We want to build a crop-spraying drone for farms and spray contractors whose fields are too soft for a tractor and too big for a multicopter. It should take off and land vertically from a field track, then spray in wing-borne flight: a fixed-wing hybrid. Each one is sold to order to a single customer, about 40 a year. That customer has no spare aircraft, so landing gear, rotors, pump and batteries must come off with hand tools.

It carries 15 kg of liquid and sprays at 100 km/h, 1 m above the crop, over a strip of about 5 m, at up to 2.5 L/min. I want 12 minutes in the air, two of them hovering. Take-off mass stays under 45 kg and span under 4.5 m. Broken down, it must go in a trailer 2.3 m wide and 2 m long inside. Customers' chargers suit 44.4 V packs, and a loaded hover should take 5.5 kW. Allow for 2 g in gusts and turns, and for landing on one foot first. The belly needs 50 mm over stubble. Losing a battery in the air must not bring it down, and a person must be able to stop it from a place at least 450 mm from any rotor. Filling is from the customer's bowser, through a closed 15 mm dry-break coupling at 30 L/min. Expect sun, dust, rain and spray chemicals on everything.

We have what a small drone builder has: lathe, mill, router, laser, press brake and rolls, welding, a forming oven and several kinds of printer. Outside we can get powder printing, castings, injection and rotational moulding, extrusions, stock carbon sections and circuit boards. We have no laminating room.

# The design

## What the hover and the field ask for

I size at the 45 kg limit and aim for 40 kg: 25 kg with batteries plus 15 kg of liquid.

- Hover: 45 × 9.81 = 441 N.
- Turns and gusts: 2 g, so 882 N on the wings.
- Landing: the whole 441 N on one foot.
- Sun: ASA grows about 95 µm/m per kelvin and carbon hardly at all.

## Lifting and cruising

| Choice | Alternative | Why it loses |
|---|---|---|
| Eight fixed lift rotors | Four of the same size | Each would draw 18.5 × 2^1.5 = 52 A in a hover; the motor is rated for 32 A |
| Separate cruise propeller | Tilting the lift rotors | 10.5 in of pitch at 3,600 rpm advances 16 m/s; spraying needs 28 m/s |
| Three staggered surfaces | One wing of equal area over 4 m | Its 380 mm chord would cover 61% of a 30-inch disc; the 215 mm rear wing covers 35% |
| Two packs on one lift bus | One pack for each side's rotors | One lost pack would take all lift from that side |

A low cross arm, an upper wing and a 4.0 m rear wing give about 1.5 m². At 100 km/h and 45 kg the lift coefficient is 441 / (473 × 1.5) = 0.6; a 2 g turn needs 1.24, and the margin to the stall is still to be worked out. Two booms tie the surfaces together, and the tank sits between them near the expected centre of mass, so trim changes little as it empties.

The nose and fin rotors are 28 inches, the arm and wing rotors 30. On each side the wing rotor's disc overlaps those of the arm and fin rotors by 60 to 70 mm in plan; its seat stands 54.5 mm above the arm's and 119 mm below the fin's.

## Motors against their loads

- **Lift rotors.** 5,500 W / 8 / 44.4 V = 15.5 A each at 40 kg, and 18.5 A at 45 kg. At 85% efficiency and an estimated 2,200 rpm, the heavier hover takes 3.0 N m. That equals the motor's rating, with nothing in hand on estimated figures; at 40 kg it falls to 2.7 N m. The windings' heat over a two-minute hover has to be measured. The peak is 5.2 N m. Two 8 × 19 × 6 bearings carry each shaft.
- **Cruise propeller.** An estimated 67 N at 32 m/s is 2.1 kW. At 75% propeller efficiency and 7,600 rpm the shaft needs 3.6 N m, against 3.7 rated: too close to call until thrust and torque are measured.
- **Elevons.** Full dynamic pressure at 32 m/s on a 358 × 47 mm flap makes 0.25 N m at the hinge. The servo gives 2 N m through a 1:1 link.
- **Spray.** A 3 L/min roller pump feeds four rotary atomisers, two on the fins and two under the rear wing, about 800 mm apart.

## Carbon where it bends, plastic where it's shaped

Peak current lifts a rotor's thrust to about 49 × (55 / 15.5)^(2/3) = 114 N.

- **Cross tube, 22 × 19 mm.** The arm rotor acts 504 mm outside the boom's support: 57 N m / 464 mm³ = 124 MPa.
- **Rear joiner, 18.8 × 15 mm.** At 2 g a rear panel lifts about 164 N, 679 mm from its root: 111 N m / 388 mm³ = 287 MPa. In flight this is the hardest-worked tube.
- **Boom strips, four of 12 × 1.5 mm.** The battery opening cuts away 440 mm of the boom's underside. With nose and arm rotors at peak, the strips see at most 138 N m, at the pylon, over a depth of 53 mm, or about 72 MPa.
- **Legs, 7075-T6.** One foot taking 441 N gives about 380 MPa at the front leg's root (34 × 8 mm) and much the same at the rear one's (34 × 6 mm), below a yield of about 500 MPa.

Carbon laminate skins would be lighter, but we have no laminating room. Formed ASA takes the curves and the weather. From a rear panel's motor post to its tip, 1,070 mm of skin grows 3 mm over 30 K. So each panel is bonded to its spar only at the post, and its ribs slide. The upper wing is fixed to its spar at the pod mounts in the same way.

| Pieces | Material | Process | What it asks of the shape |
|---|---|---|---|
| Wing, arm, boom and pod skins | ASA | Formed in hollow tools, trimmed | Open half shells, bonded at seams |
| Boom nodes, pod nose, cowl, hatches, fittings | PA12 | Powder printed | Thin walls, sockets and ducts in one piece |
| Plain ribs, cradles, deck | Plywood | Laser, varnished | Flat outlines |
| Legs, skids | 7075-T6 | Laser, rolled | Strips with large bends |
| Tip spars, nut plates | 7075-T6 | Laser | Flat; nut plates tapped |
| Motor seats and posts, cruise mount, spinner | 6061-T6 | Turned, drilled | Round bodies |
| Trays, links | 5052-H32 | Laser | Flat |
| Tank | HDPE | Rotomoulded | One closed body, fittings spin-welded |
| Light caps; window | PETG; acrylic | Printed; laser | Small single pieces |

At 40 aircraft a year, forming tools and one tank mould are worth making. The nodes need no tools.

## Keeping all eight rotors alive

One 12-cell, 16 Ah pack lies in each boom. Each feeds the common bus through a 300 A fuse, a solid-state switch and an ideal diode. Ties of 16 mm² run through the cross arm and meet at a block in the pod's nose.

On one pack, a 45 kg hover draws 8 × 18.5 + 6 = 154 A. With the pack held to 280 A, thrust can still reach (34 / 18.5)^(2/3) = 1.5 times the weight, before voltage sag. A pack's last fifth gives 75 s of hover, so the aircraft lands at once.

Four motor controllers share a tray behind each battery, in a 60 mm fan's draught. Motor leads are 8 mm across and run inside the booms, arm and rear wing, as do the 4 mm spray hoses. A button behind each rear wing tip and a radio receiver share one stop loop that opens both switches.

## Building it and opening it again

1. Fit the cruise drive and bus block in the pod nose, then bond in the cross tube and the belly.
2. Strap in the tank, screw down the electronics deck and close the hood.
3. Build each boom round its frame and close its shells.
4. Join booms, pod and centre wing in a jig that holds the pod, leg pads and motor posts while the epoxy cures.
5. Add legs, arms, rear panels and upper wing, then motors, trays and batteries. Propellers go on last.

Each battery drops out on its own hatch by two hand screws. Its contacts are off centre, so a pack turned end for end won't mate. The pump comes down on a chin hatch. Legs, skids, atomisers and motors are screwed on. A rear panel slides off its joiner once one set screw is loosened and its leads and hose are unplugged.

## Check against the brief

| Target | Verdict |
|---|---|
| 15 kg of liquid | To be tested: the tank should hold about 16 L |
| Under 45 kg | Missed on paper: 40 kg is the aim, but my piece-by-piece estimate is 43.7 kg before cables. The motor leads, their supplies and the ties hold 7.4 × 12 + 2.4 × 8 + 2.7 × 16 = 151 cm³ of copper, or 1.4 kg, which makes 45.1 kg with the other cables, insulation and hoses still to add |
| 5.5 kW hover | Missed on paper: 45.1 kg would take 6.6 kW. Nor is 40 kg shown: the discs' ideal power is 2.7 kW, so rotors and motors must reach 49% overall, wings in the way; a thrust test must settle it |
| 44.4 V | Met: 12 cells × 3.7 V |
| 100 km/h | To be tested: 67 N of thrust needs a lift-to-drag ratio of 6.6 at 45 kg |
| 12 minutes | To be tested: 80% of 32 Ah gives 2 min at 154 A and 14 min at 86 A |
| 5 m strip at 1 m | To be tested: the atomisers span 2.4 m |
| 2.5 L/min | Pump rated 3 L/min; flow through the atomisers to be tested |
| Span under 4.5 m | Met: 4.0 m |
| Trailer 2.3 × 2 m | Met: 2.00 × 1.76 m, propellers and rear panels off; the two panels, 1.57 m long and 0.13 m deep, stand in the 0.3 m beside it |
| 2 g; one-foot landing | To be tested: joiner at 287 MPa; in the landing, the cross tube and the nylon round the leg pads, once their shares of the front leg's 441 N × 0.34 m = 150 N m are worked out |
| 50 mm under the belly | Met standing: 80 mm, less about 15 mm as the legs flex; to be tested in a one-foot landing, where a front leg gives about 60 mm but, on level ground, the feet beside it touch with the belly still about 70 mm up |
| One battery lost | To be tested: the currents allow it |
| Stop 450 mm from rotors | Met: about 510 mm |
| Filling at 30 L/min | To be tested: 15 mm coupling, with vent and safety valve |
| Hand-tool service | Met for the items named: screws and nuts hold legs, rotors and pump, hand screws the batteries |
| Sun, dust, rain, chemicals | To be tested on the skins, bonds and motors |

Two points still need a change of design. The cruise propeller's tip clears the ground by only 26 mm when upright, and by less as the legs flex, so an encoder lets its controller hold it level for take-off and landing. If that hold fails, a blade can strike the ground, so longer legs or a smaller propeller must be worked out before release. ASA skins cost mass that the hover can ill afford. At least 5.1 kg, plus what the other cables, insulation and hoses weigh, must come off the skins, printed nodes and packs together; what each can give has to be worked out against strength, flight time and a landing on one pack.

A short across the bars inside one switch would stop that side's four rotors, and the aircraft could fall on someone. So the plus and minus bars are each cast in solid epoxy, and no water or loose screw can bridge them; how hot they then run has to be tested.

You won't find the lighter parts, or the longer legs or smaller propeller, in the model that follows. They hold up its release, and so does the test of the bars' heat.

design.py (build123d, millimetres) builds the pieces and their assembly, and ends with product, the parts list, where each made piece names the folder of its shop programs. Its other words: bodies: what moves as one, the first standing still; joins: how the copies of a body hold; joints: a tree, each at 0 in the pose drawn; loops: pins that close a linkage; cables: drawn only; order: each copy with the way it comes from, and how far; show: about six seconds of the product at work; carries: the load of its use; yearly: how many are made in a year; spec: the ratings, loads, sizes and flows of such a product; drives: what moves each axis; tools: tool points with their payload; balances: it walks, flies, swims or balances. Part 1 of 5:

FILE: design.py
"""Hybrid fixed-wing crop sprayer: eight lift rotors, a tractor propeller and three staggered surfaces on two booms.

x is the aircraft's left, y aft, z up; y = 0 on the cross tube, z = 0 under the feet.
"""

import math
from functools import cache

from build123d import *


SKIN, SHELL, WALL = 0.8, 1.4, 1.6  # wing skins, boom and pod shells, sintered walls
BOND, RIM, NOSE_EASE = 0.15, 0.09, 1.5  # bond line; half of it between two rims; set-back of the noses of ribs
DRAFT = 2
LIP = 12  # length of the spigots that shells are bonded on
WEB, FLANGE_W, MOUNT_W = 2, 11, 17  # of sintered ribs
PLY, DECK_PLY = 3, 4
SPAR_D, SPAR_BORE, JOINER_BORE, STAY_D, STAY_BORE = 22, 19, 15, 12, 10  # stock carbon tubes
PLAY, POST_PLAY, JOINER_D = 0.35, 0.2, 18.8  # on the diameter, in sintered or laser-cut and in milled seats; the joiner slides in the panels' spars
LEAD_IN = 0.8  # at the mouths of the spars' seats and on the spars' ends
TAPE_T, SEAM_TAPE_W, NOSE_TAPE_REACH, NOSE_BEAD = 0.3, 20, 0.155, 0.5  # glass tape behind the seams of booms and leading edges
CLEAR = {3: 3.4, 4: 4.5, 5: 5.5}  # ISO 273 medium
INSERT = {3: 6, 4: 6, 5: 8}  # lengths of the heat-set inserts, whose holes are d + 1

# Booms. Rows: y, bottom, top, half width, fullness
BOOM_X = 386
BOOM = [(-530, 192, 236, 22, 2), (-480, 193, 251, 28, 2), (-406, 199, 257, 28, 2), (-300, 207, 262, 28, 2), (-200, 211, 269, 30, 2.1), (-110, 211, 290, 35, 2.3),
        (-20, 209, 317, 40, 2.6), (80, 203, 330, 43, 2.9), (200, 192, 324, 44, 3), (330, 180, 311, 44, 3), (480, 166, 294, 43, 3), (610, 153, 277, 39, 2.8),
        (740, 139, 263, 34, 2.6), (845, 129, 258, 29, 2.4), (900, 131, 254, 23, 2.2), (930, 148, 246, 14, 2), (942, 178, 226, 7, 2)]
NOSE_SEAM, ROOT_SEAM, FIN_SEAM = -406, 610, 846
CUP_SEAM, CUP_SEAM_W, CUP_SEAM_DEPTH = -489, 1, 0.7  # behind the nose motor's cup
# Rows: z, nose, tail, thickness
PYLON = [(268, 250, 566, 60), (300, 264, 556, 52), (322, 294, 532, 40), (350, 311, 500, 31), (390, 315, 467, 26), (466, 309, 424, 23)]
# Rows of egg-shaped plans: z, nose, tail, half width, bluntness, beak
FIN = [(226, 815, 905, 14, 0.1, 0), (252, 812, 990, 23, 0.15, 0), (285, 828, 1056, 27, 0.15, 0), (330, 905, 1082, 26, 0.1, 0), (380, 992, 1098, 25, 0.05, 0), (424, 1049, 1106, 27, 0, 0)]
NOSE_CUP = [(186, -548, -512, 9, 0.1, 0), (192, -556, -492, 16, 0.2, 0), (212, -565, -490, 26, 0.2, 0), (258, -569, -508, 31.5, 0, 0)]
FRAME_NOSE, FRAME_TOP, FRAME_DECK, NOTCH_R = -104, 250, 262, 8  # the frame fills a notch in the shells
NOSE_TUBE_Z, NOSE_TUBE_FROM, NOSE_TUBE_TO = 232, -492, -16
# Four carbon strips in each boom carry its bending from the frame to the wing root: y of their ends, z there
LONGERON_Y, LONGERON_Z, LONGERON_W, LONGERON_T, LONGERON_LAP = (20, 608), {"lower": (266, 195), "upper": (306, 260)}, 12, 1.5, 58
CHEEK_TOP, TIE_W, TIE_T = 316, 10, 3  # the frame's cheeks and the wing root's fingers, which the strips lap on, are tied across
SEAM_TAPE_Y = {"top": (-392, 220), "keel": (-392, -116)}
VENT_W, VENT_L, VENT_PITCH, VENTS, INLET_Y, OUTLET_Y = 5, 44, 9, 5, 50, 735  # slots under each boom
WEEP_D, NOSE_WEEP_Y, TAIL_WEEP_Y = 4, -530, 862  # drains at the lowest points of each boom's nose and tail
HATCH_NOSE, HATCH_TAIL, HATCH_Z, HATCH_SLOPE, HATCH_PLAY = 84, 524, 203, 5.2, 0.6
# The battery's bay: y from the hatch's middle, z from its rim
HATCH_SCREW_Y, HATCH_SCREW_SEAT, HATCH_SCREW_L, HATCH_NUT_Z, HATCH_BOSS_H, BAIL_D = 210, 13, 25, 5.5, 14, 14
BATTERY_W, BATTERY_L, BATTERY_H, HATCH_FLOOR, BATTERY_SCREW_Y = 69, 396, 81, -4, 190  # two 6S 16 Ah blocks end to end in a case
HATCH_SLOT = 2  # the hatch's two rear holes are so much longer than wide
CONTACT_D, CONTACT_L, CONTACT_X = 10, 12, 10  # the switch's pins, under its middle and off the battery's, so that a pack turned end for end misses them
SWITCH, SWITCH_Y, SWITCH_Z, SWITCH_SCREW_Y = (40, 100, 22), -35, 78, (-40, 15)
BULKHEAD_Y, BULKHEAD_T, BULKHEAD_RIM, BAFFLE_Y, LEAD_WAY, LEAD_WAY_Z = 224, 3, (12, 4), 300, (54, 16), 85
FAN, FAN_T, FAN_BORE, FAN_HOLES, FAN_Z = 60, 15, 57, 50, 45  # the tray lies on the fan's axis
TRAY_W, TRAY_T, PRONG_W, TONGUE_W, TRAY_END, DUCT = 66, 1.5, 6, 16, 470, (62, 42)
CONTROLLER, CONTROLLER_X, CONTROLLER_Y, CONTROLLER_HOLES, FIN_H, EAR = (30, 70, 18), 15.5, 332, 81, 7, (7, 10, 3)
NODE, NODE_Y = (40, 36, 18), 444

# Cross arm. Rows of aerofoils: x, nose, tail, thickness, height of the chord
ARM_Z, ARM_ROOT, ARM_TIP, CUFF = 226, 150, 996, 50
ARM_FOIL = (-62, 70, 31, 0)
OUTER_ARM = [(BOOM_X + CUFF, *ARM_FOIL), (ARM_TIP, -35, 50, 30, 0)]
ARM_CUFF = [(0, -80, 79, 45, 1), (30, -73, 76, 39, 0.5), (CUFF - BOND, *ARM_FOIL)]
POD_CUFF = [(30, -84, 92, 60, 12), (90, -71, 82, 43, 5), (ARM_ROOT, *ARM_FOIL)]
CROSS_TUBE_L, CAP_T, CAP_SPIGOT, LAMP_Y, LAMP_D, LAMP_L = 1960, 6, 8, 20, 8, 9
CAP_SCREW_X, CAP_SCREW_Y, CAP_LUG = 983, -19, 12  # under the arm, into a lug of the light cap
SKID_X, SKID_Y, SKID_PITCH, SKID_Z = 818, -21, 13, 210

# Rear wing, from its root nose
REAR_Y, REAR_Z, REAR_SHARE, STUB = 625, 264, 0.6, 64
REAR_FOIL = (0, 215, 31, 0)
PANEL_ROOT, CENTRE_HALF = BOOM_X + STUB, BOOM_X - STUB
PANEL = [(PANEL_ROOT, *REAR_FOIL), (1240, *REAR_FOIL), (1420, 4, 198, 27, 4), (1600, 9, 171, 23, 17), (1780, 15, 140, 19, 36), (1900, 22, 111, 15, 56), (1970, 29, 86, 10, 70), (2000, 36, 68, 5, 77)]
REAR_SPAR_Y, REAR_SPAR_Z, JOINER_L, PANEL_SPAR_L, SPAR_END_GAP = 67, 3.1, 1400, 820, 1.5
CENTRE_RIB_X, PANEL_RIB_X = 150, (1060, 1236)
TIP_SPAR_X, TIP_SPAR_Y, TIP_SPAR_T, TONGUE_H, TIP_SPAR_UNDER = (1050, 1250, 1280, 1796), 54.4, 3, 20, 3.5  # its tongue, its taper and its end
TIP_RIB_X, NOSE_TAPE_TO = (1420, 1600, 1780), 1780
STOP_X, STOP_D, STOP_L, STOP_POD_L, STOP_LEAD_Y, STOP_LIPS_Y = 1820, 12, 18, 28, 98, (86, 109)  # stop buttons behind the tips, 500 clear of the nearest rotor
PIN_Y, PIN_Z, PIN_D, PIN_L, PIN_OUT, PIN_GROOVE_AT, PIN_GROOVE_W, PIN_GROOVE_D, PIN_CHAMFER = 30, 2.5, 10, 48, 24, 10, 4.4, 7, 1
ELEVON_FROM, ELEVON_TO, ELEVON_PLAY, NOTCH_Y, HINGE_Y, HINGE_Z, ELEVON_THROW = 458, 816, 0.6, 159, 168, 1.4, 20
HINGE_PIN_D, HINGE_PIN_L, HORN_X, HORN_L, LINK_L, LINK_W, LINK_T, ELEVON_NOTCH_R = 3, 16, 484, 19, 50, 8, 2, 1.5
BUSH_D, LINK_PLAY, END_RIB_T = 4, 0.3, 7.8
SERVO = (33, 36, 15)
BAY_X, BAY_Y, BAY_W, BAY_L, BAY_R, BAY_SCREW_X, BAY_FLOOR = 503, 126, 65, 42, 3, 27, 3.5  # the servo's opening and hatch
ATOMISER_X, ATOMISER_Y, ATOMISER_Z = 1205, 226, -18
ATOMISER_D, ATOMISER_L, ATOMISER_IN, ATOMISER_SCREW = 24, 52, 40, 12
FIN_ATOMISER_Y, FIN_ATOMISER_Z = 1150, 398

# Upper wing, from its root nose along its chord
UPPER_Y, UPPER_Z, INCIDENCE, UPPER_SHARE = 240, 487, 12, 0.62
UPPER_HALF = [(0, 0, 460, 44, 0), (200, 3, 447, 43, 0), (390, 18, 405, 39, 0), (530, 44, 345, 33, 0), (650, 76, 276, 25, 0), (730, 102, 212, 15, 0), (762, 116, 180, 10, 0), (778, 127, 159, 5, 0)]
UPPER = [(-x, *rest) for x, *rest in UPPER_HALF[:0:-1]] + UPPER_HALF
UPPER_SPAR, UPPER_STAY = (135, 4.8, 1180), (290, 3, 900)  # y, z, length
UPPER_RIB_X, POD_BOLT_X, BOLT_Y, BOLT_SEAT, UPPER_TAPE_TO = (220, 570), 55, 108, 12, 650
LEAD_Y, AERIAL_Y = 80, 250  # where leads enter the wing
BULLET = [(3, -20, 8, 14, 2), (16, -27, 10, 19, 2), (52, -33, 10, 25, 2), (120, -32, 4, 23, 2), (230, -23, 2, 15, 2), (336, -11, -1, 4, 2)]
PYLON_TOP, BRIDGE_TOP, EYE_Z, EYE_D, EYE_L = -38, -70, -6, 22, 11
MAST_Y, MAST_D, MAST_L, WHIP_X, WHIP_Y, WHIP_D, WHIP_L, WHIP_SPREAD = 430, 9, 288, 12, 312, 4.5, 184, 37
SMA_D, SMA_PITCH, SMA_L = 6.35, 25.4 / 36, 6  # SMA, 1/4-36
PITOT_X, PITOT_Y, PITOT_Z, PITOT_D, PITOT_L = -615, 296, 467, 4, 34
STREAMER = (10, 0.5, 124)

# Pod
POD_RIM, BELLY_NOSE, SEAM_SLOPE, HOOD_Y, HOOD_Z, HOOD_SLOPE = 252, 100, 22.5, 58, 416, 2.2
BELLY = [(80, 305, 400, 16, 0, 0), (86, 240, 470, 39, 0, 0), (100, 170, 540, 67, 0, 0), (130, 82, 593, 104, -0.08, 4), (165, 22, 611, 132, -0.15, 22), (200, -18, 614, 149, -0.17, 45),
         (228, -31, 616, 155, -0.17, 62), (POD_RIM, -35, 618, 157, -0.17, 70)]
HOOD = [BELLY[-1], (285, -21, 616, 150, -0.14, 74), (315, 6, 614, 137, -0.08, 72), (340, 21, 613, 121, 0, 60), (385, 42, 611, 97, 0.15, 16), (HOOD_Z, HOOD_Y, 609, 88, 0.2, 0), (480, 84, 606, 86, 0.2, 0)]
NACELLE = [(-126, 220, 314, 45.5, 2), (-60, 212, 314, 53, 2), (0, 203, 312, 63, 2), (70, 198, 300, 72, 2)]
BEAK_W, INLET_D, INLET_Z = 48, 44, 313
SEAM_SCREW_Y, SEAM_SCREW_UP = (-18, 22, 62), 9
LUG_Y, LUG_W, LUG_T, HOOD_SCREW_Z, EXHAUST_D, EXHAUST_Z = (270, 420), 26, 8, 263, 44, 358
HOOD_BUSH_D, HOOD_BUSH_FLANGE, HOOD_BUSH_T, HOOD_BUSH_HOLE = 6, 12, 0.5, 6.2
SHIELD_Y, SHIELD_W, SHIELD_Z = 70, 88, (296, 374)  # stands between the inlet and the deck
COWL = [(398, 49, 435, 90, -0.05, 0), (HOOD_Z, 57, 435, 88, -0.05, 0), (450, 76, 435, 85, -0.1, 0), (485, 102, 433, 79, -0.12, 0), (508, 128, 426, 65, -0.1, 0), (521, 160, 402, 43, 0, 0), (526, 215, 350, 15, 0, 0)]
COWL_BLEND = [(48, -26, 170, 64, -2), (72, -13, 150, 46, -1), (90, -3, 130, 32, 0)]
COWL_TAIL, COWL_SCREW_Y, COWL_SCREW_Z = 240, 192, 424
WINDOW_Y, WINDOW_Z, WINDOW_RAKE, WINDOW_W, WINDOW_L, WINDOW_R, WINDOW_T, BEZEL = 119, 475, 40, 94, 120, 38, 2, 5
LENS_Y, LENS_Z, LENS_D, LENS_L, CAMERA, CAMERA_HOLES = 158, 472, 54, 44, (48, 32, 48), 30
CHIN_Y, CHIN_Z, CHIN_RAKE, RANGER = -44, 186, 25, (42, 22, 20)  # its beam passes under the cruise propeller
CRUISE_Y, CRUISE_Z, CRUISE_D, CRUISE_CAN_D, CRUISE_L, CRUISE_BOLTS = -90, 267, 90, 74, 56, 40
CUP_D, CUP_BORE, CUP_DEPTH, CUP_FLOOR, CUP_LIP, CUP_LIP_D, CUP_HOLE_D, CUP_VENT_D, CUP_VENT_R = 84, 80, 37, 4, 5, 91, 16, 14, 30
CUP_SCREW_R, CUP_SCREW_ANGLES, CUP_STEP, CUP_STEP_D, CUP_LUG_W, CUP_LUG_T = 34, (25, 155, 205, 335), 1, 56, 10, 5  # the cup is screwed to lugs of the pod's nose
ENCODER_W, ENCODER_T, MAGNET_D, MAGNET_L = 38, 4, 6, 2.5  # behind the cruise motor's shaft
SPINNER_D, SPINNER_L, SPINNER_THREAD, SPINNER_DEPTH, TOMMY_D, TOMMY_Z = 26, 23, 10, 17, 3, 15
TANK = [(91, 290, 420, 24, 0, 0), (100, 215, 490, 53, 0, 0), (130, 146, 538, 92, 0, 0), (165, 130, 546, 121, 0, 0), (210, 127, 548, 140, 0, 0), (POD_RIM, 125, 550, 145, 0, 0),
        (285, 128, 547, 137, 0, 0), (305, 136, 539, 122, 0, 0), (316, 152, 523, 106, 0, 0), (319, 170, 505, 92, 0, 0)]
TANK_WALL, CRADLE_Y, CRADLE_EASE = 2.4, (220, 451), 1.001
STRAP_W, STRAP_T, STIRRUP_X, STIRRUP_Z, STIRRUP_WIRE = 20, 1.2, 132, (241, 258), 2.5
FILLER_Z, FILLER_D, FILLER_THREAD, FILLER_STEM_D, FILLER_HOLE_D, FILLER_SEAT = 292, 24, 20, 22, 28, 6  # at the pod's tail
DRAIN_Y, DRAIN_D, DRAIN_HOLE_D, OUTLET_X, OUTLET_Z, OUTLET_D = 385, 10, 22, 44, 288, 12
BREATHER_Z, BREATHER_L, OVERFLOW_Y, OVERFLOW_D = 255, 7, 582, 8  # the vent is 8 x 6 tube, held by its hole in the belly
SAFETY_X, SAFETY_Z, SAFETY_D, SAFETY_L, LIMBER_D = 34, 268, 20, 9, 5  # it passes the bowser's whole flow into the belly, which drains at its keel
DECK_Z, DECK_FROM, DECK_TO, DECK_W, DECK_SCREW_X, DECK_SCREW_Y = 326, 78, 580, 172, 38, (96, 567)
BOARD, BOARD_Y, BOARD_HOLES, SPACER_L = (120, 90, 1.6), 170, (110, 80), 8
BOARD_CORNER_R, BOARD_INLET_X, BOARD_OUTLET_X = 3, 42, (-40, -4, 32)
CHIN_HATCH, CHIN_HATCH_R, CHIN_HATCH_Z, CHIN_SCREW_X, CHIN_SCREW_Y, CHIN_SCREW_SEAT = (124, 64), 14, 176, 53.5, (52, 76), 4  # under the pump
PUMP_X, PUMP_Y, PUMP_SHELF, PUMP_D, PUMP_L, PUMP_PORT_Y, PUMP_SCREW_X, PUMP_HOLES = 26, 60, 164, 56, 70, 18, -25, 46
VALVE, VALVE_Z, VALVE_HOLES = (64, 24, 24), 238, 24
CRUISE_CONTROLLER, CRUISE_CONTROLLER_HOLES, CRUISE_SHELF, CRUISE_SHELF_Y = (40, 70, 20), 50, 256, 6
BUS, BUS_Y, BUS_Z, BUS_PITCH = (48, 36, 20), -43, 222, 11  # the block that joins both booms' lift buses, ahead of the cross tube
BUS_HOLES, BUS_SCREW_Y, BUS_RAIL_W, BUS_RAIL_H, BUS_LUG_H = 14, 5, 8, 9, 3

# Lift units, from the underside of the seat
CANT = 10
NOSE_ROTOR, ARM_ROTOR, WING_ROTOR, FIN_ROTOR = (390, -537, 248), (952, 0, 241.5), (930, REAR_Y + REAR_SPAR_Y, 296), (BOOM_X, 1076, 415)
SEAT_D, SEAT_H, SEAT_CHAMFER, SPIGOT_D, SPIGOT_L, SPIGOT_PLAY, SEAT_HOLE_D = 60, 13, 3, 36, 9, 0.06, 14
SEAT_SCREW_ANGLES, SEAT_SCREW_Z, LEAD_R, LEAD_HOLE_D, LEAD_D = (30, 150, 270), 4.5, 24, 9.5, 8
SHANK_D, SHANK_L = 28, 11  # of the posts in the boom noses and fins
POST_WEB_Z, POST_WEB_T, WEB_SCREW_X, SOCKET_FLOOR = -1.5, 4, 5.5, 3  # their web is screwed to the core of their socket
MOTOR_BOLTS, PROP_BOLTS, SHAFT_D = 25, 23, 8  # 4 x M4 and 2 x M3, as on motors of this class
MOTOR_D, BELL_FROM, BELL_TO, HUB_FROM, HUB_TO, SLOTS, POLES = 89, 15.5, 38, 41, 49, 24, 28
CORE_D, CORE_FROM, CORE_TO, BEARING, BEARING_Z = 79, 21, 31, (8, 19, 6), (16, 28)
PLATE_D, PLATE_T, PLATE_BORE, PLATE_CHAMFER = 36, 3, 8.2, 0.5
POST_BELOW, POST_BORE, POST_BORE_DEPTH = 15.5, 22, 10
PROP_30, PROP_28, PROP_19 = 381, 355, 241
# Rows: share of the radius, then chord and thickness in hundredths of it, and pitch angle
LIFT_BLADE = [(0.04, 6, 2.0, 0), (0.12, 8, 1.7, 11), (0.24, 13.5, 1.5, 20), (0.38, 16, 1.4, 17), (0.55, 14.5, 1.1, 13), (0.72, 11.5, 0.8, 10), (0.89, 8, 0.55, 8), (0.97, 5, 0.4, 7), (1, 2.5, 0.3, 7)]
CRUISE_BLADE = [(0.04, 10, 4.6, 0), (0.13, 10, 4.2, 18), (0.27, 16, 3, 36), (0.45, 19, 2.2, 28), (0.65, 16.5, 1.6, 20), (0.85, 11.5, 1.1, 16), (0.96, 8.5, 0.7, 14), (1, 6, 0.5, 13)]
BLADE_ANGLES, CRUISE_ANGLE = (90, 23, 67, 42, 74, 62, 5, 50), -29

# Legs and skids: where the pad begins, then each flat's length and the bend after it (degrees upward, inside radius); widths, and the corner radii of the two ends
FRONT_LEG_T, REAR_LEG_T, SKID_T = 8, 6, 3
FRONT_LEG = dict(start=-29, flats=(54, 177, 8, 8), bends=((-45, 64), (45, 190), (48, 64)), root=34, tip=20, ends=(6, 6), thick=FRONT_LEG_T, holes=(-20, -8, 4), hole=5.8, plate=(-28, 21))  # ISO 273 coarse
REAR_LEG = dict(start=-26, flats=(42, 104, 8, 8), bends=((-49, 50), (49, 80), (40, 50)), root=34, tip=20, ends=(6, 6), thick=REAR_LEG_T, holes=(-17, -3), hole=CLEAR[5], plate=(-25, 14))
SKID = dict(start=-13, flats=(31, 34, 34), bends=((-33, 25), (-16, 40)), root=20, tip=30, ends=(6, 14), thick=SKID_T, holes=(-SKID_PITCH / 2, SKID_PITCH / 2), hole=CLEAR[4])
FRONT_LEG_Y, REAR_LEG_Y, PAD_W, PAD_L = -80, 822, 58, 42
PAD_HOOP = 32  # from this far ahead of the rear leg the wing root's wall is as thick as its spigot, and takes the leg's moment
NUT_PLATE_W, NUT_PLATE_T, LEG_GRIP = 26, 5, 12.5  # a leg and the floor of its pad are clamped between the screws' heads and a tapped plate

UPPER_AT = Location((0, UPPER_Y, UPPER_Z), (-INCIDENCE, 0, 0))
REAR_AT, ARM_AT = Pos(0, REAR_Y, REAR_Z), Pos(0, 0, ARM_Z)
HATCH_AT = Location((0, (HATCH_NOSE + HATCH_TAIL) / 2, HATCH_Z), (-HATCH_SLOPE, 0, 0))
SEAM_AT = Location((0, BELLY_NOSE, POD_RIM), (-SEAM_SLOPE, 0, 0))
HOOD_AT = Location((0, HOOD_Y, HOOD_Z), (-HOOD_SLOPE, 0, 0))
WINDOW_AT = Location((0, WINDOW_Y, WINDOW_Z), (WINDOW_RAKE, 0, 0))
CHIN_AT = Location((0, CHIN_Y, CHIN_Z), (180 - CHIN_RAKE, 0, 0))
CRUISE_AT = Location((0, CRUISE_Y, CRUISE_Z), (90, 0, 0))
NOSE_SEAT = Location((NOSE_ROTOR[0] - BOOM_X, *NOSE_ROTOR[1:]), (0, -CANT, 0))
FIN_SEAT = Location((0, *FIN_ROTOR[1:]), (0, -CANT, 0)) * Rot(0, 0, 180)
FIN_ATOMISER_AT = Location((0, FIN_ATOMISER_Y, FIN_ATOMISER_Z), (-90, 0, 0))
WING_ATOMISER_AT = Location((0, ATOMISER_Y, ATOMISER_Z), (-90, 0, 0))
FAR = 1200
MIN_Z, MAX_Z = (Align.CENTER, Align.CENTER, Align.MIN), (Align.CENTER, Align.CENTER, Align.MAX)


# ---------------------------------------------------------------- sections and lofts
def sin(degrees):
    return math.sin(math.radians(degrees))


def cos(degrees):
    return math.cos(math.radians(degrees))


def cut(*shapes):
    add(shapes, mode=Mode.SUBTRACT)


def keep(shape):
    add(shape, mode=Mode.INTERSECT)


def slab(x=(-FAR, FAR), y=(-FAR, FAR), z=(-FAR, FAR)):
    return Solid.make_box(*(b - a for a, b in (x, y, z)), Plane((x[0], y[0], z[0])))


def rod(a, b, d):
    a, b = Vector(a), Vector(b)
    return Solid.make_cylinder(d / 2, (b - a).length, Plane(a, z_dir=b - a))


def peg(place, d, z0, z1):
    return place * rod((0, 0, z0), (0, 0, z1), d)


def insert_hole(place, size):
    return peg(place, size + 1, -INSERT[size] - 1.5, 1)


def mouth(at, inward, d):
    """The lead-in of a bore."""
    return Solid.make_cone(d / 2 + LEAD_IN, d / 2 - LEAD_IN, 2 * LEAD_IN, Plane(at, z_dir=inward))


def spline(points, **how):
    return Edge.make_spline([Vector(p) for p in points], parameters=list(range(len(points) + len(how))), **how)


def smooth(rows, count):
    """Rows at even steps, on curves that pass through the given ones and never overshoot them."""
    steps = [math.hypot(b[0] - a[0], max(abs(v - u) for u, v in zip(a[1:4], b[1:4]))) for a, b in zip(rows, rows[1:])]
    rates = [[(v - u) / h for u, v in zip(a, b)] for a, b, h in zip(rows, rows[1:], steps)]
    slopes = [rates[0], *([2 * p * q / (p + q) if p * q > 0 else 0 for p, q in zip(a, b)] for a, b in zip(rates, rates[1:])), rates[-1]]
    out = []
    for i in range(count):
        s, k = i * sum(steps) / (count - 1), 0
        while k < len(steps) - 1 and s > steps[k]:
            s, k = s - steps[k], k + 1
        t, h = s / steps[k], steps[k]
        out.append(tuple((1 + 2 * t) * (1 - t) ** 2 * a + t * (1 - t) ** 2 * h * p + t * t * (3 - 2 * t) * b + t * t * (t - 1) * h * q
                         for a, b, p, q in zip(rows[k], rows[k + 1], slopes[k], slopes[k + 1])))
    return out


def station(rows, at):
    """The row at that place along the first column."""
    fine = smooth(rows, 400)
    a, b = next((pair for pair in zip(fine, fine[1:]) if pair[1][0] >= at), fine[-2:])
    return tuple(u + (v - u) * (at - a[0]) / (b[0] - a[0]) for u, v in zip(a, b))


def stations(rows, x0, x1, count=2):
    return [station(rows, x0 + (x1 - x0) * k / (count - 1)) for k in range(count)]


def naca(u):
    return 10 * (0.2969 * math.sqrt(u) - 0.126 * u - 0.3516 * u ** 2 + 0.2843 * u ** 3 - 0.1036 * u ** 4)


def foil_point(row, share, s, inset=0):
    """A point of the upper (share > 0) or lower surface; s runs from 0 at the nose to 1 at the blunt tail."""
    x, nose, tail, thick, z = row
    u = s * s
    high = abs(share) * thick * naca(u) + SKIN * u - inset * (naca(u) if u < 0.3 else 1)
    return x, nose + (tail - nose) * (0.015 * s + 0.985 * u) + inset * max(1 - u / 0.3, 0) ** 2, z + math.copysign(1, share) * (RIM + high)


def foil_z(row, share, y, inset=0):
    low, high = 0, 1
    while high - low > 1e-6:
        s = (low + high) / 2
        low, high = (s, high) if foil_point(row, share, s, inset)[1] < y else (low, s)
    return foil_point(row, share, low, inset)[2]


def foil_wire(row, share, inset=0, least=1.2):
    """A whole section, which ends where it gets thinner than least."""
    end = 1
    while foil_point(row, share, end, inset)[2] - foil_point(row, share - 1, end, inset)[2] < least:
        end -= 0.001
    top, low = ([foil_point(row, side, end * k / 10, inset) for k in range(11)] for side in (share, share - 1))
    top[0] = low[0] = (*top[0][:2], row[4])
    return Wire([spline(top), Edge.make_line(top[-1], low[-1]), spline(low[::-1])])


def eased(row):
    """A section that leaves more room for glue where a formed skin runs thick, most at the nose."""
    x, nose, tail, thick, z = row
    return x, nose + NOSE_EASE, tail - NOSE_EASE, thick - RIM, z


def wing(rows, share=0.5, inset=0, least=1.2):
    return Solid.make_loft([foil_wire(row, share, inset, least) for row in rows])


def skin(rows, share):
    """The upper (share > 0) or lower skin of a wing."""
    wires = []
    for row in rows:
        outer, inner = ([foil_point(row, share, k / 10, inset) for k in range(11)] for inset in (0, SKIN))
        x, tail, z = inner[-1]
        inner[-1] = (x, tail - 1.5, z)
        wires.append(Wire([spline(outer), Edge.make_line(outer[-1], (x, tail, z)), Edge.make_line((x, tail, z), inner[-1]), spline(inner[::-1]), Edge.make_line(inner[0], outer[0])]))
    return Solid.make_loft(wires)


def nose_tape(rows, share):
    """Laps both skins inside the leading edge, ahead of the ribs, over a bead of filled epoxy in the seam.."""
    def inside(row, s, depth):
        before, at, after = (Vector(foil_point(row, share if t > 0 else share - 1, abs(t))) for t in (s - 1e-3, s, s + 1e-3))
        along = (after - before).normalized()
        return (at if s else Vector(at.X, at.Y, row[4])) + (Vector(0, along.Z, -along.Y) if s else Vector(0, 1, 0)) * depth

    wires = []
    for row in rows:
        outer, inner = ([inside(row, NOSE_TAPE_REACH * k / 4, SKIN + BOND + NOSE_BEAD * (1 - (k / 4) ** 2) + t) for k in range(-4, 5)] for t in (0, TAPE_T))
        wires.append(Wire([spline(outer), Edge.make_line(outer[-1], inner[-1]), spline(inner[::-1]), Edge.make_line(inner[0], outer[0])]))
    with BuildPart() as tape:
        add(Solid.make_loft(wires))
    return tape.part


def hull(rows, count, inset=0):
    """A body along y through rounded sections that lean in from x = 0 by the draft."""
    rows, wires = smooth(rows, count), []
    for k, (y, z0, z1, half, n) in enumerate(rows):
        a, b = rows[max(k - 1, 0)], rows[min(k + 1, count - 1)]
        low, top, side = (inset * min(math.hypot(1, (b[i] - a[i]) / (b[0] - a[0])), 1.6) for i in (1, 2, 3))
        z0, z1, points = z0 + low, z1 - top, []
        for turn in range(0, 181, 15):
            r = (abs(cos(turn)) ** n + abs(sin(turn)) ** n) ** (-1 / n)
            x = (half - side) * r * sin(turn) if turn < 180 else 0
            points.append((x, y, (z0 + z1) / 2 - ((z1 - z0) / 2 - x * sin(DRAFT)) * r * cos(turn)))
        wires.append(Wire([spline(points), spline([(-x, y, z) for x, y, z in points[::-1]])]))
    return Solid.make_loft(wires)


def egg_point(row, turn):
    z, nose, tail, half, blunt, beak = row
    turn -= 14 * sin(2 * turn)
    x = half * sin(turn) * (1 + blunt * cos(turn)) / math.hypot(1, blunt)
    return Vector(x, (nose + tail) / 2 - (tail - nose) / 2 * cos(turn) - (beak * math.exp(-(x / BEAK_W) ** 2) if cos(turn) > 0 else 0), z)


def stack(rows, count, inset=0, floor=False, roof=False):
    """A body along z through egg-shaped plans. With inset it is the room inside, which runs past an end that has no floor or roof."""
    rows, wires, turns = smooth(rows, count), [], range(0, 360, 12)
    for k, row in enumerate(rows):
        a, b = rows[max(k - 1, 0)], rows[min(k + 1, count - 1)]
        outs = [(egg_point(row, t + 0.5) - egg_point(row, t - 0.5)).cross(Vector(0, 0, 1)).normalized() for t in turns]
        leans = [(egg_point(b, t) - egg_point(a, t)).dot(out) / (b[0] - a[0]) for t, out in zip(turns, outs)]
        lean = min(leans, key=abs) if min(leans) * max(leans) > 0 else 0
        ends = {0: inset if floor else -0.2 * inset, count - 1: -inset if roof else 0.2 * inset}
        rise = ends.get(k, inset * lean / math.hypot(1, lean))
        points = [egg_point(row, t) + out * (s * rise - inset * math.hypot(1, s)) + Vector(0, 0, rise) for t, out, s in zip(turns, outs, leans)]
        wires.append(Wire([spline(points, periodic=True)]))
    return Solid.make_loft(wires)


def on_skin(body, outside, toward):
    """The place where a line from outside first meets a body, with z along the normal there."""
    hits = body.find_intersection_points(Axis(outside, toward)) if isinstance(body, Face) else [h for f in body.faces() for h in f.find_intersection_points(Axis(outside, toward))]
    point, normal = min(hits, key=lambda hit: (hit[0] - Vector(outside)).length)
    return Plane(point, z_dir=normal * -math.copysign(1, normal.dot(Vector(toward)))).location


def opposite(place):
    """The same place on the right side, for a piece that is symmetric about its own x = 0."""
    p = Plane(place)
    flip = lambda v: Vector(-v.X, v.Y, v.Z)
    return Plane(flip(p.origin), x_dir=-flip(p.x_dir), z_dir=flip(p.z_dir)).location


def pair(*places):
    return [side for place in places for side in (place, opposite(place))]


def mirrored(left):
    with BuildPart() as piece:
        add(left.mirror(Plane.YZ))
    return piece.part


def turned(profile):
    """A body of revolution about z from (radius, z) corners."""
    return Solid.revolve(Face(Wire.make_polygon([(r, 0, z) for r, z in profile])), 360, Axis.Z)


def radial(angle, r, z):
    return Rot(0, 0, angle) * Location((r, 0, z), (0, 90, 0))


# ---------------------------------------------------------------- outer bodies
FIT, DEEP = SHELL + BOND, SHELL + BOND + 2.4  # outside and inside of a spigot, from the shell's face
UPRIGHT = Plane((0, 0, 0), x_dir=(0, 0, 1), z_dir=(-1, 0, 0))


@cache
def boom(inset=0):
    return hull(BOOM, 50, inset)


@cache
def pylon(inset=0, least=1.2, ease=0):
    rows = smooth(PYLON, 12)
    leans = [(b[1] - a[1]) / (b[0] - a[0]) for a, b in zip(rows[:1] + rows, rows[1:] + rows[-1:])]
    return UPRIGHT * wing([(z, nose + ease + inset * (math.hypot(1, lean) - 1), tail, thick, 0) for (z, nose, tail, thick), lean in zip(rows, leans)], 0.5, inset, least)


@cache
def fin(inset=0):
    """Its edges lean, so the room inside keeps further from them than from its sides."""
    return stack([(z, nose + 2 * inset, tail - inset * (4 if z < FIN[2][0] else 1.3), half - inset, *rest) for z, nose, tail, half, *rest in FIN], 12)


@cache
def belly(inset=0):
    return stack(BELLY, 22, inset, floor=True)


@cache
def hood(inset=0):
    return stack(HOOD, 16, inset)


def upper_wing(x0, x1, inset=0, count=4):
    return wing(stations(UPPER, x0, x1, count), UPPER_SHARE, inset)


def rear_wing(x0, x1, inset=0):
    return wing([(x0, *REAR_FOIL), (x1, *REAR_FOIL)], REAR_SHARE, inset)


def rear_core(x0, x1):
    """The room for what is bonded between the rear wing's skins."""
    return wing([eased((x, *REAR_FOIL)) for x in (x0, x1)], REAR_SHARE, SKIN + BOND)


def flanged_rib(rows, share, x, width=FLANGE_W):
    """An I-section between two skins; the rows reach past its flanges."""
    rows = [eased(row) for row in rows]
    pocket = wing(rows, share, SKIN + BOND + WALL, 3)
    return (wing(rows, share, SKIN + BOND, 4) & slab((x - width / 2, x + width / 2))).cut(pocket & slab((x - width, x - WEB / 2)), pocket & slab((x + WEB / 2, x + width)))


def inner_arm(x0, x1, inset=0):
    return ARM_AT * wing([(x0, *ARM_FOIL), (x1, *ARM_FOIL)], 0.5, inset)


def cuffs(rows):
    return ARM_AT * wing(smooth(rows, 6))


# ---------------------------------------------------------------- wing skins and ribs
POST_HOLE_D, SKID_BOSS_D = SPIGOT_D + 0.25, 9
WHIP_AT = Location((WHIP_X, WHIP_Y, 13), (0, WHIP_SPREAD, 0))
MAST_AT = Pos(0, MAST_Y, 6.8)
PITOT_LOCAL = (UPPER_AT.inverse() * Pos(PITOT_X, PITOT_Y, PITOT_Z)).position
BOLT_X = (POD_BOLT_X, -POD_BOLT_X, BOOM_X, -BOOM_X)
# Holes along z: x, y, diameter
UPPER_TOP_HOLES = [*((x, BOLT_Y, 9.5) for x in BOLT_X), (0, MAST_Y, 10), *((way * (WHIP_X + 3.5), WHIP_Y, 14) for way in (1, -1))]
UPPER_LOW_HOLES = [*((x, BOLT_Y, 6) for x in BOLT_X), (0, LEAD_Y - 4, 20), (0, AERIAL_Y, 20), (BOOM_X - 12, LEAD_Y - 8, 14), (12 - BOOM_X, LEAD_Y - 8, 14), (PITOT_X, 104, 11)]
ARM_TOP_HOLES = [(*ARM_ROTOR[:2], POST_HOLE_D), (ARM_ROTOR[0] - 2, LEAD_R + 2, 13)]
ARM_LOW_HOLES = [(*ARM_ROTOR[:2], POST_HOLE_D), (CAP_SCREW_X, CAP_SCREW_Y, 3.8), *((SKID_X + x, SKID_Y, SKID_BOSS_D + 0.5) for x in SKID["holes"])]
PANEL_TOP_HOLES = [(WING_ROTOR[0], REAR_SPAR_Y, POST_HOLE_D), (WING_ROTOR[0] - 4, REAR_SPAR_Y + LEAD_R + 3, 16)]
PANEL_LOW_HOLES = [(WING_ROTOR[0], REAR_SPAR_Y, POST_HOLE_D), (ATOMISER_X, 138, 24), (STOP_X, STOP_LEAD_Y, 12)]
UPPER_ROWS, PANEL_ROWS = smooth(UPPER, 41), smooth(PANEL, 32)
CENTRE_ROWS = [(x, *REAR_FOIL) for x in (BOND - CENTRE_HALF, CENTRE_HALF - BOND)]
INNER_ARM_L = BOOM_X - CUFF - ARM_ROOT
INNER_ARM_ROWS = [(x, *ARM_FOIL) for x in (BOND - INNER_ARM_L / 2, INNER_ARM_L / 2 - BOND)]


def bay(x, grow, top):
    """The servo's opening in the lower skin, up to that height."""
    with BuildPart() as prism:
        with BuildSketch(Plane.XY.offset(top)):
            with Locations((x, BAY_Y)):
                RectangleRounded(BAY_W + 2 * grow, BAY_L + 2 * grow, BAY_R + grow)
        extrude(amount=-20)
    return prism.part


def drilled_skin(rows, share, holes=(), notch=False):
    with BuildPart() as piece:
        add(skin(rows, share))
        for x, y, d in holes:
            cut(rod((x, y, -40), (x, y, 40), d))
        if notch:
            with BuildSketch() as opening:
                with Locations((ELEVON_FROM, NOTCH_Y)):
                    Rectangle(ELEVON_TO - ELEVON_FROM, REAR_FOIL[1], align=Align.MIN)
                fillet(opening.vertices(), ELEVON_NOTCH_R)
            extrude(amount=40, both=True, mode=Mode.SUBTRACT)
        if notch and share < 0:
            cut(bay(BAY_X, 0, 0))
    return piece.part


def make_upper_top_skin():
    return drilled_skin(UPPER_ROWS, UPPER_SHARE, UPPER_TOP_HOLES)


def make_upper_lower_skin():
    return drilled_skin(UPPER_ROWS, UPPER_SHARE - 1, UPPER_LOW_HOLES)


def make_centre_top_skin():
    return drilled_skin(CENTRE_ROWS, REAR_SHARE)


def make_centre_lower_skin():
    return drilled_skin(CENTRE_ROWS, REAR_SHARE - 1)


@cache
def make_left_panel_top_skin():
    return drilled_skin(PANEL_ROWS, REAR_SHARE, PANEL_TOP_HOLES, notch=True)


@cache
def make_left_panel_lower_skin():
    return drilled_skin(PANEL_ROWS, REAR_SHARE - 1, PANEL_LOW_HOLES, notch=True)


def make_right_panel_top_skin():
    return mirrored(make_left_panel_top_skin())


def make_right_panel_lower_skin():
    return mirrored(make_left_panel_lower_skin())


def make_inner_arm_skin():
    return drilled_skin(INNER_ARM_ROWS, 0.5)


def make_left_arm_top_skin():
    return drilled_skin(OUTER_ARM, 0.5, ARM_TOP_HOLES)


def make_left_arm_lower_skin():
    return drilled_skin(OUTER_ARM, -0.5, ARM_LOW_HOLES)


def make_right_arm_top_skin():
    return mirrored(make_left_arm_top_skin())


def make_right_arm_lower_skin():
    return mirrored(make_left_arm_lower_skin())


def ply_rib(row, share, holes, end=0.92, tongue=False, slot=None):
    """A rib cut in arcs to the inside of the skins, lying flat. Holes: y, z, diameter. Ribs are."""
    with BuildPart() as rib:
        with BuildSketch():
            with BuildLine():
                top, low = ([foil_point(row, side, 0.16 + (end - 0.16) * (k / 10) ** 1.2, SKIN + BOND)[1:] for k in range(11)] for side in (share, share - 1))
                for side in (top, low):
                    for k in range(0, 10, 2):
                        ThreePointArc(*side[k:k + 3])
                Line(top[0], low[0])
                Line(top[-1], low[-1])
            make_face()
            for y, z, d in holes:
                with Locations((y, z)):
                    Circle(d / 2, mode=Mode.SUBTRACT)
            if tongue:
                with Locations((TIP_SPAR_Y - (TIP_SPAR_T + PLAY) / 2, REAR_SPAR_Z)):
                    Rectangle(SPAR_D / 2, TONGUE_H + PLAY, align=(Align.MIN, Align.CENTER), mode=Mode.SUBTRACT)
            if slot:
                with Locations((TIP_SPAR_Y, sum(slot) / 2)):
                    Rectangle(TIP_SPAR_T + PLAY, slot[0] - slot[1] + PLAY, mode=Mode.SUBTRACT)
        extrude(amount=PLY, dir=(0, 0, 1))
    return rib.part


SPAR_HOLE, JOINER_HOLE, STAY_HOLE = (d + PLAY for d in (SPAR_D, JOINER_D, STAY_D))
REAR_RIB_HOLES = [(PIN_Y, PIN_Z, 14), (96, 2.6, 18), (124, 2, 15)]
UPPER_RIB_HOLES = [(*UPPER_SPAR[:2], SPAR_HOLE), (180, 4, 18)]


def make_inner_upper_rib():
    return ply_rib(eased(station(UPPER, UPPER_RIB_X[0] + PLY)), UPPER_SHARE, [*UPPER_RIB_HOLES, (*UPPER_STAY[:2], STAY_HOLE), (48, 4, 20), (LEAD_Y, 4.5, 26), (218, 4.5, 28), (254, 4, 24), (326, 3, 16)])


def make_outer_upper_rib():
    return ply_rib(eased(station(UPPER, UPPER_RIB_X[1] + PLY)), UPPER_SHARE, [*UPPER_RIB_HOLES, (100, 3, 16), (215, 2.5, 13)])


def make_centre_rib():
    return ply_rib(eased((0, *REAR_FOIL)), REAR_SHARE, [*REAR_RIB_HOLES, (REAR_SPAR_Y, REAR_SPAR_Z, JOINER_HOLE)])


def make_panel_rib():
    return ply_rib(eased((0, *REAR_FOIL)), REAR_SHARE, [*REAR_RIB_HOLES, (REAR_SPAR_Y, REAR_SPAR_Z, SPAR_HOLE)], tongue=True)


def tip_spar_edges(x):
    """Heights of the tip spar's top and bottom."""
    row = station(PANEL, x)
    return [foil_z(row, share, TIP_SPAR_Y, SKIN + TIP_SPAR_UNDER) for share in (REAR_SHARE, REAR_SHARE - 1)]


def tip_slope(x):
    return math.degrees(math.atan((station(PANEL, x + 5)[4] - station(PANEL, x - 5)[4]) / 10))


def tip_rib(x):
    """Stands square to the raised tip, and slides on the tip spar.."""
    (_, nose, tail, thick, _), z, lean = station(PANEL, x + PLY / 2), station(PANEL, x)[4], cos(tip_slope(x))
    holes = [(y, 2, d) for y, d in ((78, 9), (102, 12), (128, 9)) if y < 0.7 * tail]
    return ply_rib((0, nose + NOSE_EASE, tail - NOSE_EASE / 2, thick * lean, 0), REAR_SHARE, holes, slot=[(edge - z) * lean for edge in tip_spar_edges(x)])


def make_inner_tip_rib():
    return tip_rib(TIP_RIB_X[0])


def make_middle_tip_rib():
    return tip_rib(TIP_RIB_X[1])


def make_outer_tip_rib():
    return tip_rib(TIP_RIB_X[2])


def make_upper_nose_tape():
    return nose_tape([row for row in UPPER_ROWS if abs(row[0]) <= UPPER_TAPE_TO], UPPER_SHARE)


def make_centre_nose_tape():
    return nose_tape(CENTRE_ROWS, REAR_SHARE)


def make_left_nose_tape():
    return nose_tape([row for row in PANEL_ROWS if row[0] <= NOSE_TAPE_TO], REAR_SHARE)


def make_right_nose_tape():
    return mirrored(make_left_nose_tape())


def make_tip_spar():
    """Follows the raised tip through its ribs."""
    root, neck, start, end = TIP_SPAR_X
    places = [start + (end - start) * k / 12 for k in range(13)]
    top, low = ([(x, tip_spar_edges(x)[side]) for x in places] for side in (0, 1))
    z0, z1 = REAR_SPAR_Z - TONGUE_H / 2, REAR_SPAR_Z + TONGUE_H / 2
    with BuildPart() as spar:
        with BuildSketch():
            with BuildLine():
                for side in (top, low):
                    for k in range(0, len(side) - 1, 2):
                        ThreePointArc(*side[k:k + 3])
                Polyline(top[0], (neck, z1), (root + 2, z1), (root, z1 - 2), (root, z0 + 2), (root + 2, z0), (neck, z0), low[0])
                Line(top[-1], low[-1])
            make_face()
        extrude(amount=TIP_SPAR_T, dir=(0, 0, 1))
    return spar.part


def wing_mount(x):
    """A rib on the upper wing's spars with the seat of one bolt."""
    rows = stations(UPPER, x - 12, x + 12, 3)
    with BuildPart() as mount:
        add(flanged_rib(rows, UPPER_SHARE, x, MOUNT_W) & slab(y=(rows[-1][1] + 15, UPPER_STAY[0] + 24)))
        add(slab((x - 6.5, x + 6.5), (BOLT_Y - 7, BOLT_Y + 16)) & wing(map(eased, rows), UPPER_SHARE, SKIN + BOND + 0.4))
        add(rod((x - 8, *UPPER_SPAR[:2]), (x + 8, *UPPER_SPAR[:2]), SPAR_D + 5))
        for y, z, d in [*UPPER_RIB_HOLES, (*UPPER_STAY[:2], STAY_HOLE), (52, 3.5, 18), (LEAD_Y, 4.5, 22), (218, 4, 22), (254, 3.5, 18)]:
            cut(rod((x - 20, y, z), (x + 20, y, z), d))
        with Locations((x, BOLT_Y, 40)):
            CounterBoreHole(CLEAR[5] / 2, 4.75, 40 - BOLT_SEAT)
    return mount.part

def make_left_pod_mount():
    return wing_mount(POD_BOLT_X)


def make_right_pod_mount():
    return mirrored(make_left_pod_mount())


def make_left_pylon_mount():
    return wing_mount(BOOM_X)


def make_right_pylon_mount():
    return mirrored(make_left_pylon_mount())


def make_antenna_block():
    with BuildPart() as block:
        add(slab((-22, 22), (UPPER_STAY[0] - 9, WHIP_Y + 8)))
        add(slab((-4.5, 4.5), (WHIP_Y, MAST_Y + 8)))
        keep(upper_wing(-40, 40, SKIN + BOND, 3))
        add(peg(MAST_AT, MAST_D, -4, 0))
        for place in pair(WHIP_AT):
            cut(peg(place, 12, 0, 20))
        cut(*(peg(place, SMA_D + PLAY, -SMA_L - BOND, 1) for place in (MAST_AT, *pair(WHIP_AT))))
        cut(rod((-50, *UPPER_STAY[:2]), (50, *UPPER_STAY[:2]), STAY_HOLE))
        cut(slab((-11, 11), (0, WHIP_Y - 2), (10, 30)), slab((-2, 2), (0, WHIP_Y + 20), (10, 30)), slab((-2, 2), (WHIP_Y + 12, MAST_Y - 2), (-0.5, 30)))
    return block.part


def make_left_bullet():
    with BuildPart() as bullet:
        add(UPPER_AT * hull(BULLET, 14))
        add(pylon() & UPPER_AT * slab(z=(PYLON_TOP + BOND, -20)))
        cut(UPPER_AT * (hull(BULLET[:-1], 12, WALL) & slab(y=(BULLET[0][0] + EYE_L + 2, BOLT_Y + 40))))
        add(peg(UPPER_AT * Pos(0, BOLT_Y, 0), 12, PYLON_TOP - 3, 0))
        cut(UPPER_AT * Pos(-BOOM_X, 0, 0) * upper_wing(BOOM_X - 40, BOOM_X + 40, -BOND))
        cut(peg(UPPER_AT * Pos(0, BOLT_Y, 0), CLEAR[5], -60, 0))
        cut(UPPER_AT * rod((0, 0, EYE_Z), (0, BULLET[0][0] + EYE_L, EYE_Z), EYE_D + PLAY))
        cut(UPPER_AT * rod((0, 10, EYE_Z - 5), (0, 24, EYE_Z - 9), 7))
    return bullet.part


def make_right_bullet():
    return mirrored(make_left_bullet())


def make_pitot_holder():
    with BuildPart() as holder:
        add(Pos(PITOT_X, PITOT_Y, PITOT_Z) * hull([(0, -5, 5, 5, 2), (14, -11, 7, 8, 2), (50, -23, 0, 8, 2), (72, -21, -9, 4, 2)], 8))
        cut(UPPER_AT * upper_wing(PITOT_X - 20, PITOT_X + 20, -BOND))
        cut(rod((PITOT_X, PITOT_Y - 1, PITOT_Z), (PITOT_X, PITOT_Y + 9, PITOT_Z), PITOT_D + PLAY))
        cut(*(UPPER_AT * slab((PITOT_X - 2.5, PITOT_X + 2.5), (PITOT_LOCAL.Y + y, 110), (z, -2)) for y, z in ((8, -11.5), (23, -14.5))))
    return holder.part


def make_streamer():
    width, thick, length = STREAMER
    with BuildPart() as streamer:
        with BuildSketch():
            with Locations((0, -length / 2)):
                RectangleRounded(width, length, 2)
        extrude(amount=thick)
    return streamer.part


# ---------------------------------------------------------------- rear panel fittings
def end_rib(x0, before, after):
    """At an end of the elevon, whose pin it carries."""
    x1 = x0 + END_RIB_T
    with BuildPart() as rib:
        with BuildSketch(Plane.XY.offset(-20)):
            Polygon((x0, 9), (x1, 9), (x1, 40), (x1 + after, 50), (x1 + after, 110), (x1, 150), (x1, 200), (x0, 200), (x0, 150), (x0 - before, 110), (x0 - before, 50), (x0, 40), align=None)
        extrude(amount=50)
        keep(rear_core(x0 - 10, x1 + 10))
        for y, z, d in [(REAR_SPAR_Y, REAR_SPAR_Z, SPAR_HOLE), (HINGE_Y, HINGE_Z, HINGE_PIN_D + PLAY)]:
            cut(rod((x0 - before, y, z), (x1 + after, y, z), d))
        with BuildSketch(Plane.YZ.offset(x0 - before)):
            with Locations((94, 2.6)):
                SlotOverall(24, 17)
        extrude(amount=before + END_RIB_T + after, mode=Mode.SUBTRACT)
    return rib.part


def make_left_root_rib():
    root, floor = ELEVON_FROM - END_RIB_T, PANEL_ROOT + PIN_L - PIN_OUT
    with BuildPart() as rib:
        add([end_rib(root, 0, 5), rod((root, PIN_Y, PIN_Z), (floor + 3, PIN_Y, PIN_Z), 16)])
        cut(rod((root, PIN_Y, PIN_Z), (floor, PIN_Y, PIN_Z), PIN_D + PLAY))
    return rib.part


def make_hinge_rib():
    with BuildPart() as rib:
        add(end_rib(-END_RIB_T / 2, 2.5, 2.5))
    return rib.part


def make_rear_web():
    """Closes the wing in front of the elevon."""
    top, low = (foil_z((0, *REAR_FOIL), share, NOTCH_Y, SKIN + BOND) for share in (REAR_SHARE, REAR_SHARE - 1))
    with BuildPart() as web:
        with BuildSketch():
            with Locations((0, (top + low) / 2)):
                Rectangle(ELEVON_TO - ELEVON_FROM - BOND, top - low)
        extrude(amount=PLY)
    return web.part


BED_Z = HINGE_Z - SERVO[2] / 2
BAY_INSERTS = [Location((way * BAY_SCREW_X, BAY_Y, BED_Z), (180, 0, 0)) for way in (1, -1)]


def make_servo_frame():
    """Bonded round the opening in the lower skin."""
    with BuildPart() as frame:
        add(rear_core(-BAY_W / 2 - 5, BAY_W / 2 + 5) & slab(y=(BAY_Y - BAY_L / 2 - 4, BAY_Y + BAY_L / 2 + 5), z=(-20, HINGE_Z)))
        cut(bay(0, 0, BED_Z), slab((5.5 - BAY_SCREW_X, BAY_SCREW_X - 5.5), (BAY_Y - SERVO[1] / 2 - 1, BAY_Y + SERVO[1] / 2 + 1)))
        cut(*(insert_hole(place, 3) for place in BAY_INSERTS))
    return frame.part


def make_left_servo_hatch():
    """Lies flush in the skin."""
    arm_x, arm_y = HORN_X + 2 - BAY_X, HINGE_Y - LINK_L
    with BuildPart() as hatch:
        add(rear_wing(-BAY_W, BAY_W) & bay(0, -0.4, BED_Z))
        cut(slab((arm_x - 3, arm_x + 3), (arm_y - 9.5, arm_y + 9.5)))
        for place in BAY_INSERTS:
            cut(peg(place, CLEAR[3], -1, BAY_FLOOR), peg(place, 6.4, BAY_FLOOR, 8))
    return hatch.part


def make_right_servo_hatch():
    return mirrored(make_left_servo_hatch())


def make_right_root_rib():
    return mirrored(make_left_root_rib())


def make_left_elevon():
    x0, x1, nose_r, tail = ELEVON_FROM + ELEVON_PLAY, ELEVON_TO - ELEVON_PLAY, 7.8, REAR_FOIL[1] - HINGE_Y
    with BuildPart() as elevon:
        for inset, length, mode in ((0, tail, Mode.ADD), (0.9, tail - 6, Mode.SUBTRACT)):
            r = nose_r - inset
            with BuildSketch(Plane.YZ.offset(x0 + 14 * bool(inset))):
                with BuildLine():
                    ThreePointArc((r * sin(9), r * cos(9)), (-r, 0), (r * sin(9), -r * cos(9)))
                    Polyline((r * sin(9), -r * cos(9)), (length, -HINGE_Z - 0.9 + inset * 0.2), (length, -HINGE_Z + 0.9 - inset * 0.2), (r * sin(9), r * cos(9)))
                make_face()
            extrude(amount=x1 - x0 - 28 * bool(inset), dir=(1, 0, 0), mode=mode)
        with BuildSketch(Plane.YZ.offset(HORN_X)):
            Polygon((-4.5, -HORN_L), (4.5, -HORN_L), (16, -5), (-3, -5), align=None)
            with Locations((0, -HORN_L)):
                Circle(4.5)
        extrude(amount=INSERT[3])
        cut(rod((HORN_X, 0, -HORN_L), (HORN_X + INSERT[3], 0, -HORN_L), 4))
        cut(rod((x0, 0, 0), (x1, 0, 0), HINGE_PIN_D + PLAY), rod((x0, 11, -0.3), (x1, 11, -0.3), 8))
    return elevon.part


def make_right_elevon():
    return mirrored(make_left_elevon())


def make_link():
    with BuildPart() as link:
        with BuildSketch():
            SlotCenterToCenter(LINK_L, LINK_W)
            with GridLocations(LINK_L, 1, 2, 1):
                Circle((BUSH_D + 0.2) / 2, mode=Mode.SUBTRACT)
        extrude(amount=LINK_T)
    return link.part


def make_wing_pin():
    with BuildPart() as pin:
        Cylinder(PIN_D / 2, PIN_L, align=MIN_Z)
        chamfer(pin.edges().filter_by(GeomType.CIRCLE), PIN_CHAMFER)
        with BuildSketch(Plane.XZ):
            with Locations((PIN_D / 2, PIN_L - PIN_GROOVE_AT)):
                Rectangle(PIN_D - PIN_GROOVE_D, PIN_GROOVE_W)
        revolve(axis=Axis.Z, mode=Mode.SUBTRACT)
    return pin.part


def make_left_pedestal():
    """Stands round the wing rotor's post, with the blister inboard of it."""
    top = WING_ROTOR[2] - REAR_Z - BOND
    with BuildPart() as pedestal:
        with Locations((0, REAR_SPAR_Y, 8)):
            Cone(37, SEAT_D / 2 - 1, top - 8, align=MIN_Z)
        add(Location((0, REAR_SPAR_Y, 0), (0, 0, 90)) * hull([(10, 4, 28, 24, 2.4), (60, 4, 28, 23, 2.4), (85, 6, 25, 18, 2.2), (102, 11, 20, 8, 2)], 8))
        cut(rear_wing(-150, 60, -BOND))
        cut(rod((0, REAR_SPAR_Y, 0), (0, REAR_SPAR_Y, 40), POST_HOLE_D), slab((-9, 4.5), (REAR_SPAR_Y, REAR_SPAR_Y + LEAD_R), (0, 40)))
        cut(Solid.make_loft([Wire.make_circle(r, Plane((x, REAR_SPAR_Y + LEAD_R, z))) for x, z, r in ((-6, 8, 9), (0, top, LEAD_HOLE_D / 2))]))
        cut(slab((-78, -36), (REAR_SPAR_Y - 10, REAR_SPAR_Y + 10), (0, 23)))
    return pedestal.part


def make_right_pedestal():
    return mirrored(make_left_pedestal())


def atomiser_screws(place):
    return [place * radial(angle, ATOMISER_D / 2 + 3, -ATOMISER_SCREW) for angle in (0, 180)]


def atomiser_socket(place):
    """What is cut for an atomiser, whose mouth is at z = 0 of that place."""
    return [peg(place, ATOMISER_D + PLAY, -ATOMISER_IN, 1), *(peg(screw, d, *span) for screw in atomiser_screws(place) for d, span in ((CLEAR[4], (-5, 0)), (8.2, (0, 6))))]


def make_atomiser_pod():
    with BuildPart() as pod:
        add(hull([(112, -14, -2, 7, 2), (135, -28, 0, 15, 2.2), (170, -33, -1, 16, 2.1), (ATOMISER_Y, ATOMISER_Z - 16, ATOMISER_Z + 16, 16, 2)], 10))
        cut(rear_wing(-30, 30, -BOND))
        cut(*atomiser_socket(WING_ATOMISER_AT))
        cut(slab((-9, 9), (128, ATOMISER_Y - ATOMISER_IN + 1), (-24, 0)))
    return pod.part


STOP_ROW = station(PANEL, STOP_X)
STOP_AT = Location((STOP_X, round(STOP_ROW[2]) + STOP_POD_L, STOP_ROW[4]), (-90, 0, 0))


def make_left_stop_pod():
    """Slips over the trailing edge, within the wing's thickness."""
    _, y, z = STOP_AT.position
    span = STOP_X - 20, STOP_X + 20
    with BuildPart() as pod:
        add(Pos(STOP_X, 0, z) * hull([(76, -7.5, 2, 5, 2), (STOP_LEAD_Y, -10, 8, 10, 2.2), (y - STOP_POD_L, -10, 9, 10, 2.2), (y, -9, 9, 9, 2)], 8))
        cut(wing(stations(PANEL, *span, 3), REAR_SHARE, -BOND), slab(span, (0, STOP_LIPS_Y[0])), slab(span, (0, STOP_LIPS_Y[1]), (z + 2, FAR)))
        cut(peg(STOP_AT, STOP_D + PLAY, -STOP_L - 1, 1), slab((STOP_X - 2.5, STOP_X + 2.5), (STOP_LEAD_Y - 4, y - STOP_L), (z - 7.3, z - 0.5)))
    return pod.part


def make_right_stop_pod():
    return mirrored(make_left_stop_pod())


# ---------------------------------------------------------------- cross arm fittings
SKID_INSERTS = [Location((SKID_X + x, SKID_Y, SKID_Z - ARM_Z), (180, 0, 0)) for x in SKID["holes"]]


def make_left_skid_rib():
    rows = stations(OUTER_ARM, SKID_X - 14, SKID_X + 14)
    with BuildPart() as rib:
        add(flanged_rib(rows, 0.5, SKID_X) & slab(y=(-36, 40)))
        add(slab((SKID_X - 12, SKID_X + 12), (SKID_Y - 6, 12.5)) & wing(map(eased, rows), 0.5, SKIN + BOND + 0.4))
        add([peg(place, SKID_BOSS_D, -8, 0) for place in SKID_INSERTS])
        cut(*(insert_hole(place, 4) for place in SKID_INSERTS))
        cut(rod((SKID_X - 20, 0, 0), (SKID_X + 20, 0, 0), SPAR_HOLE), rod((SKID_X - 20, 23, 0), (SKID_X + 20, 23, 0), 15))
    return rib.part


def make_right_skid_rib():
    return mirrored(make_left_skid_rib())


@cache
def cap_screw():
    return on_skin(wing(OUTER_ARM), (CAP_SCREW_X, CAP_SCREW_Y, -40), (0, 0, 1))
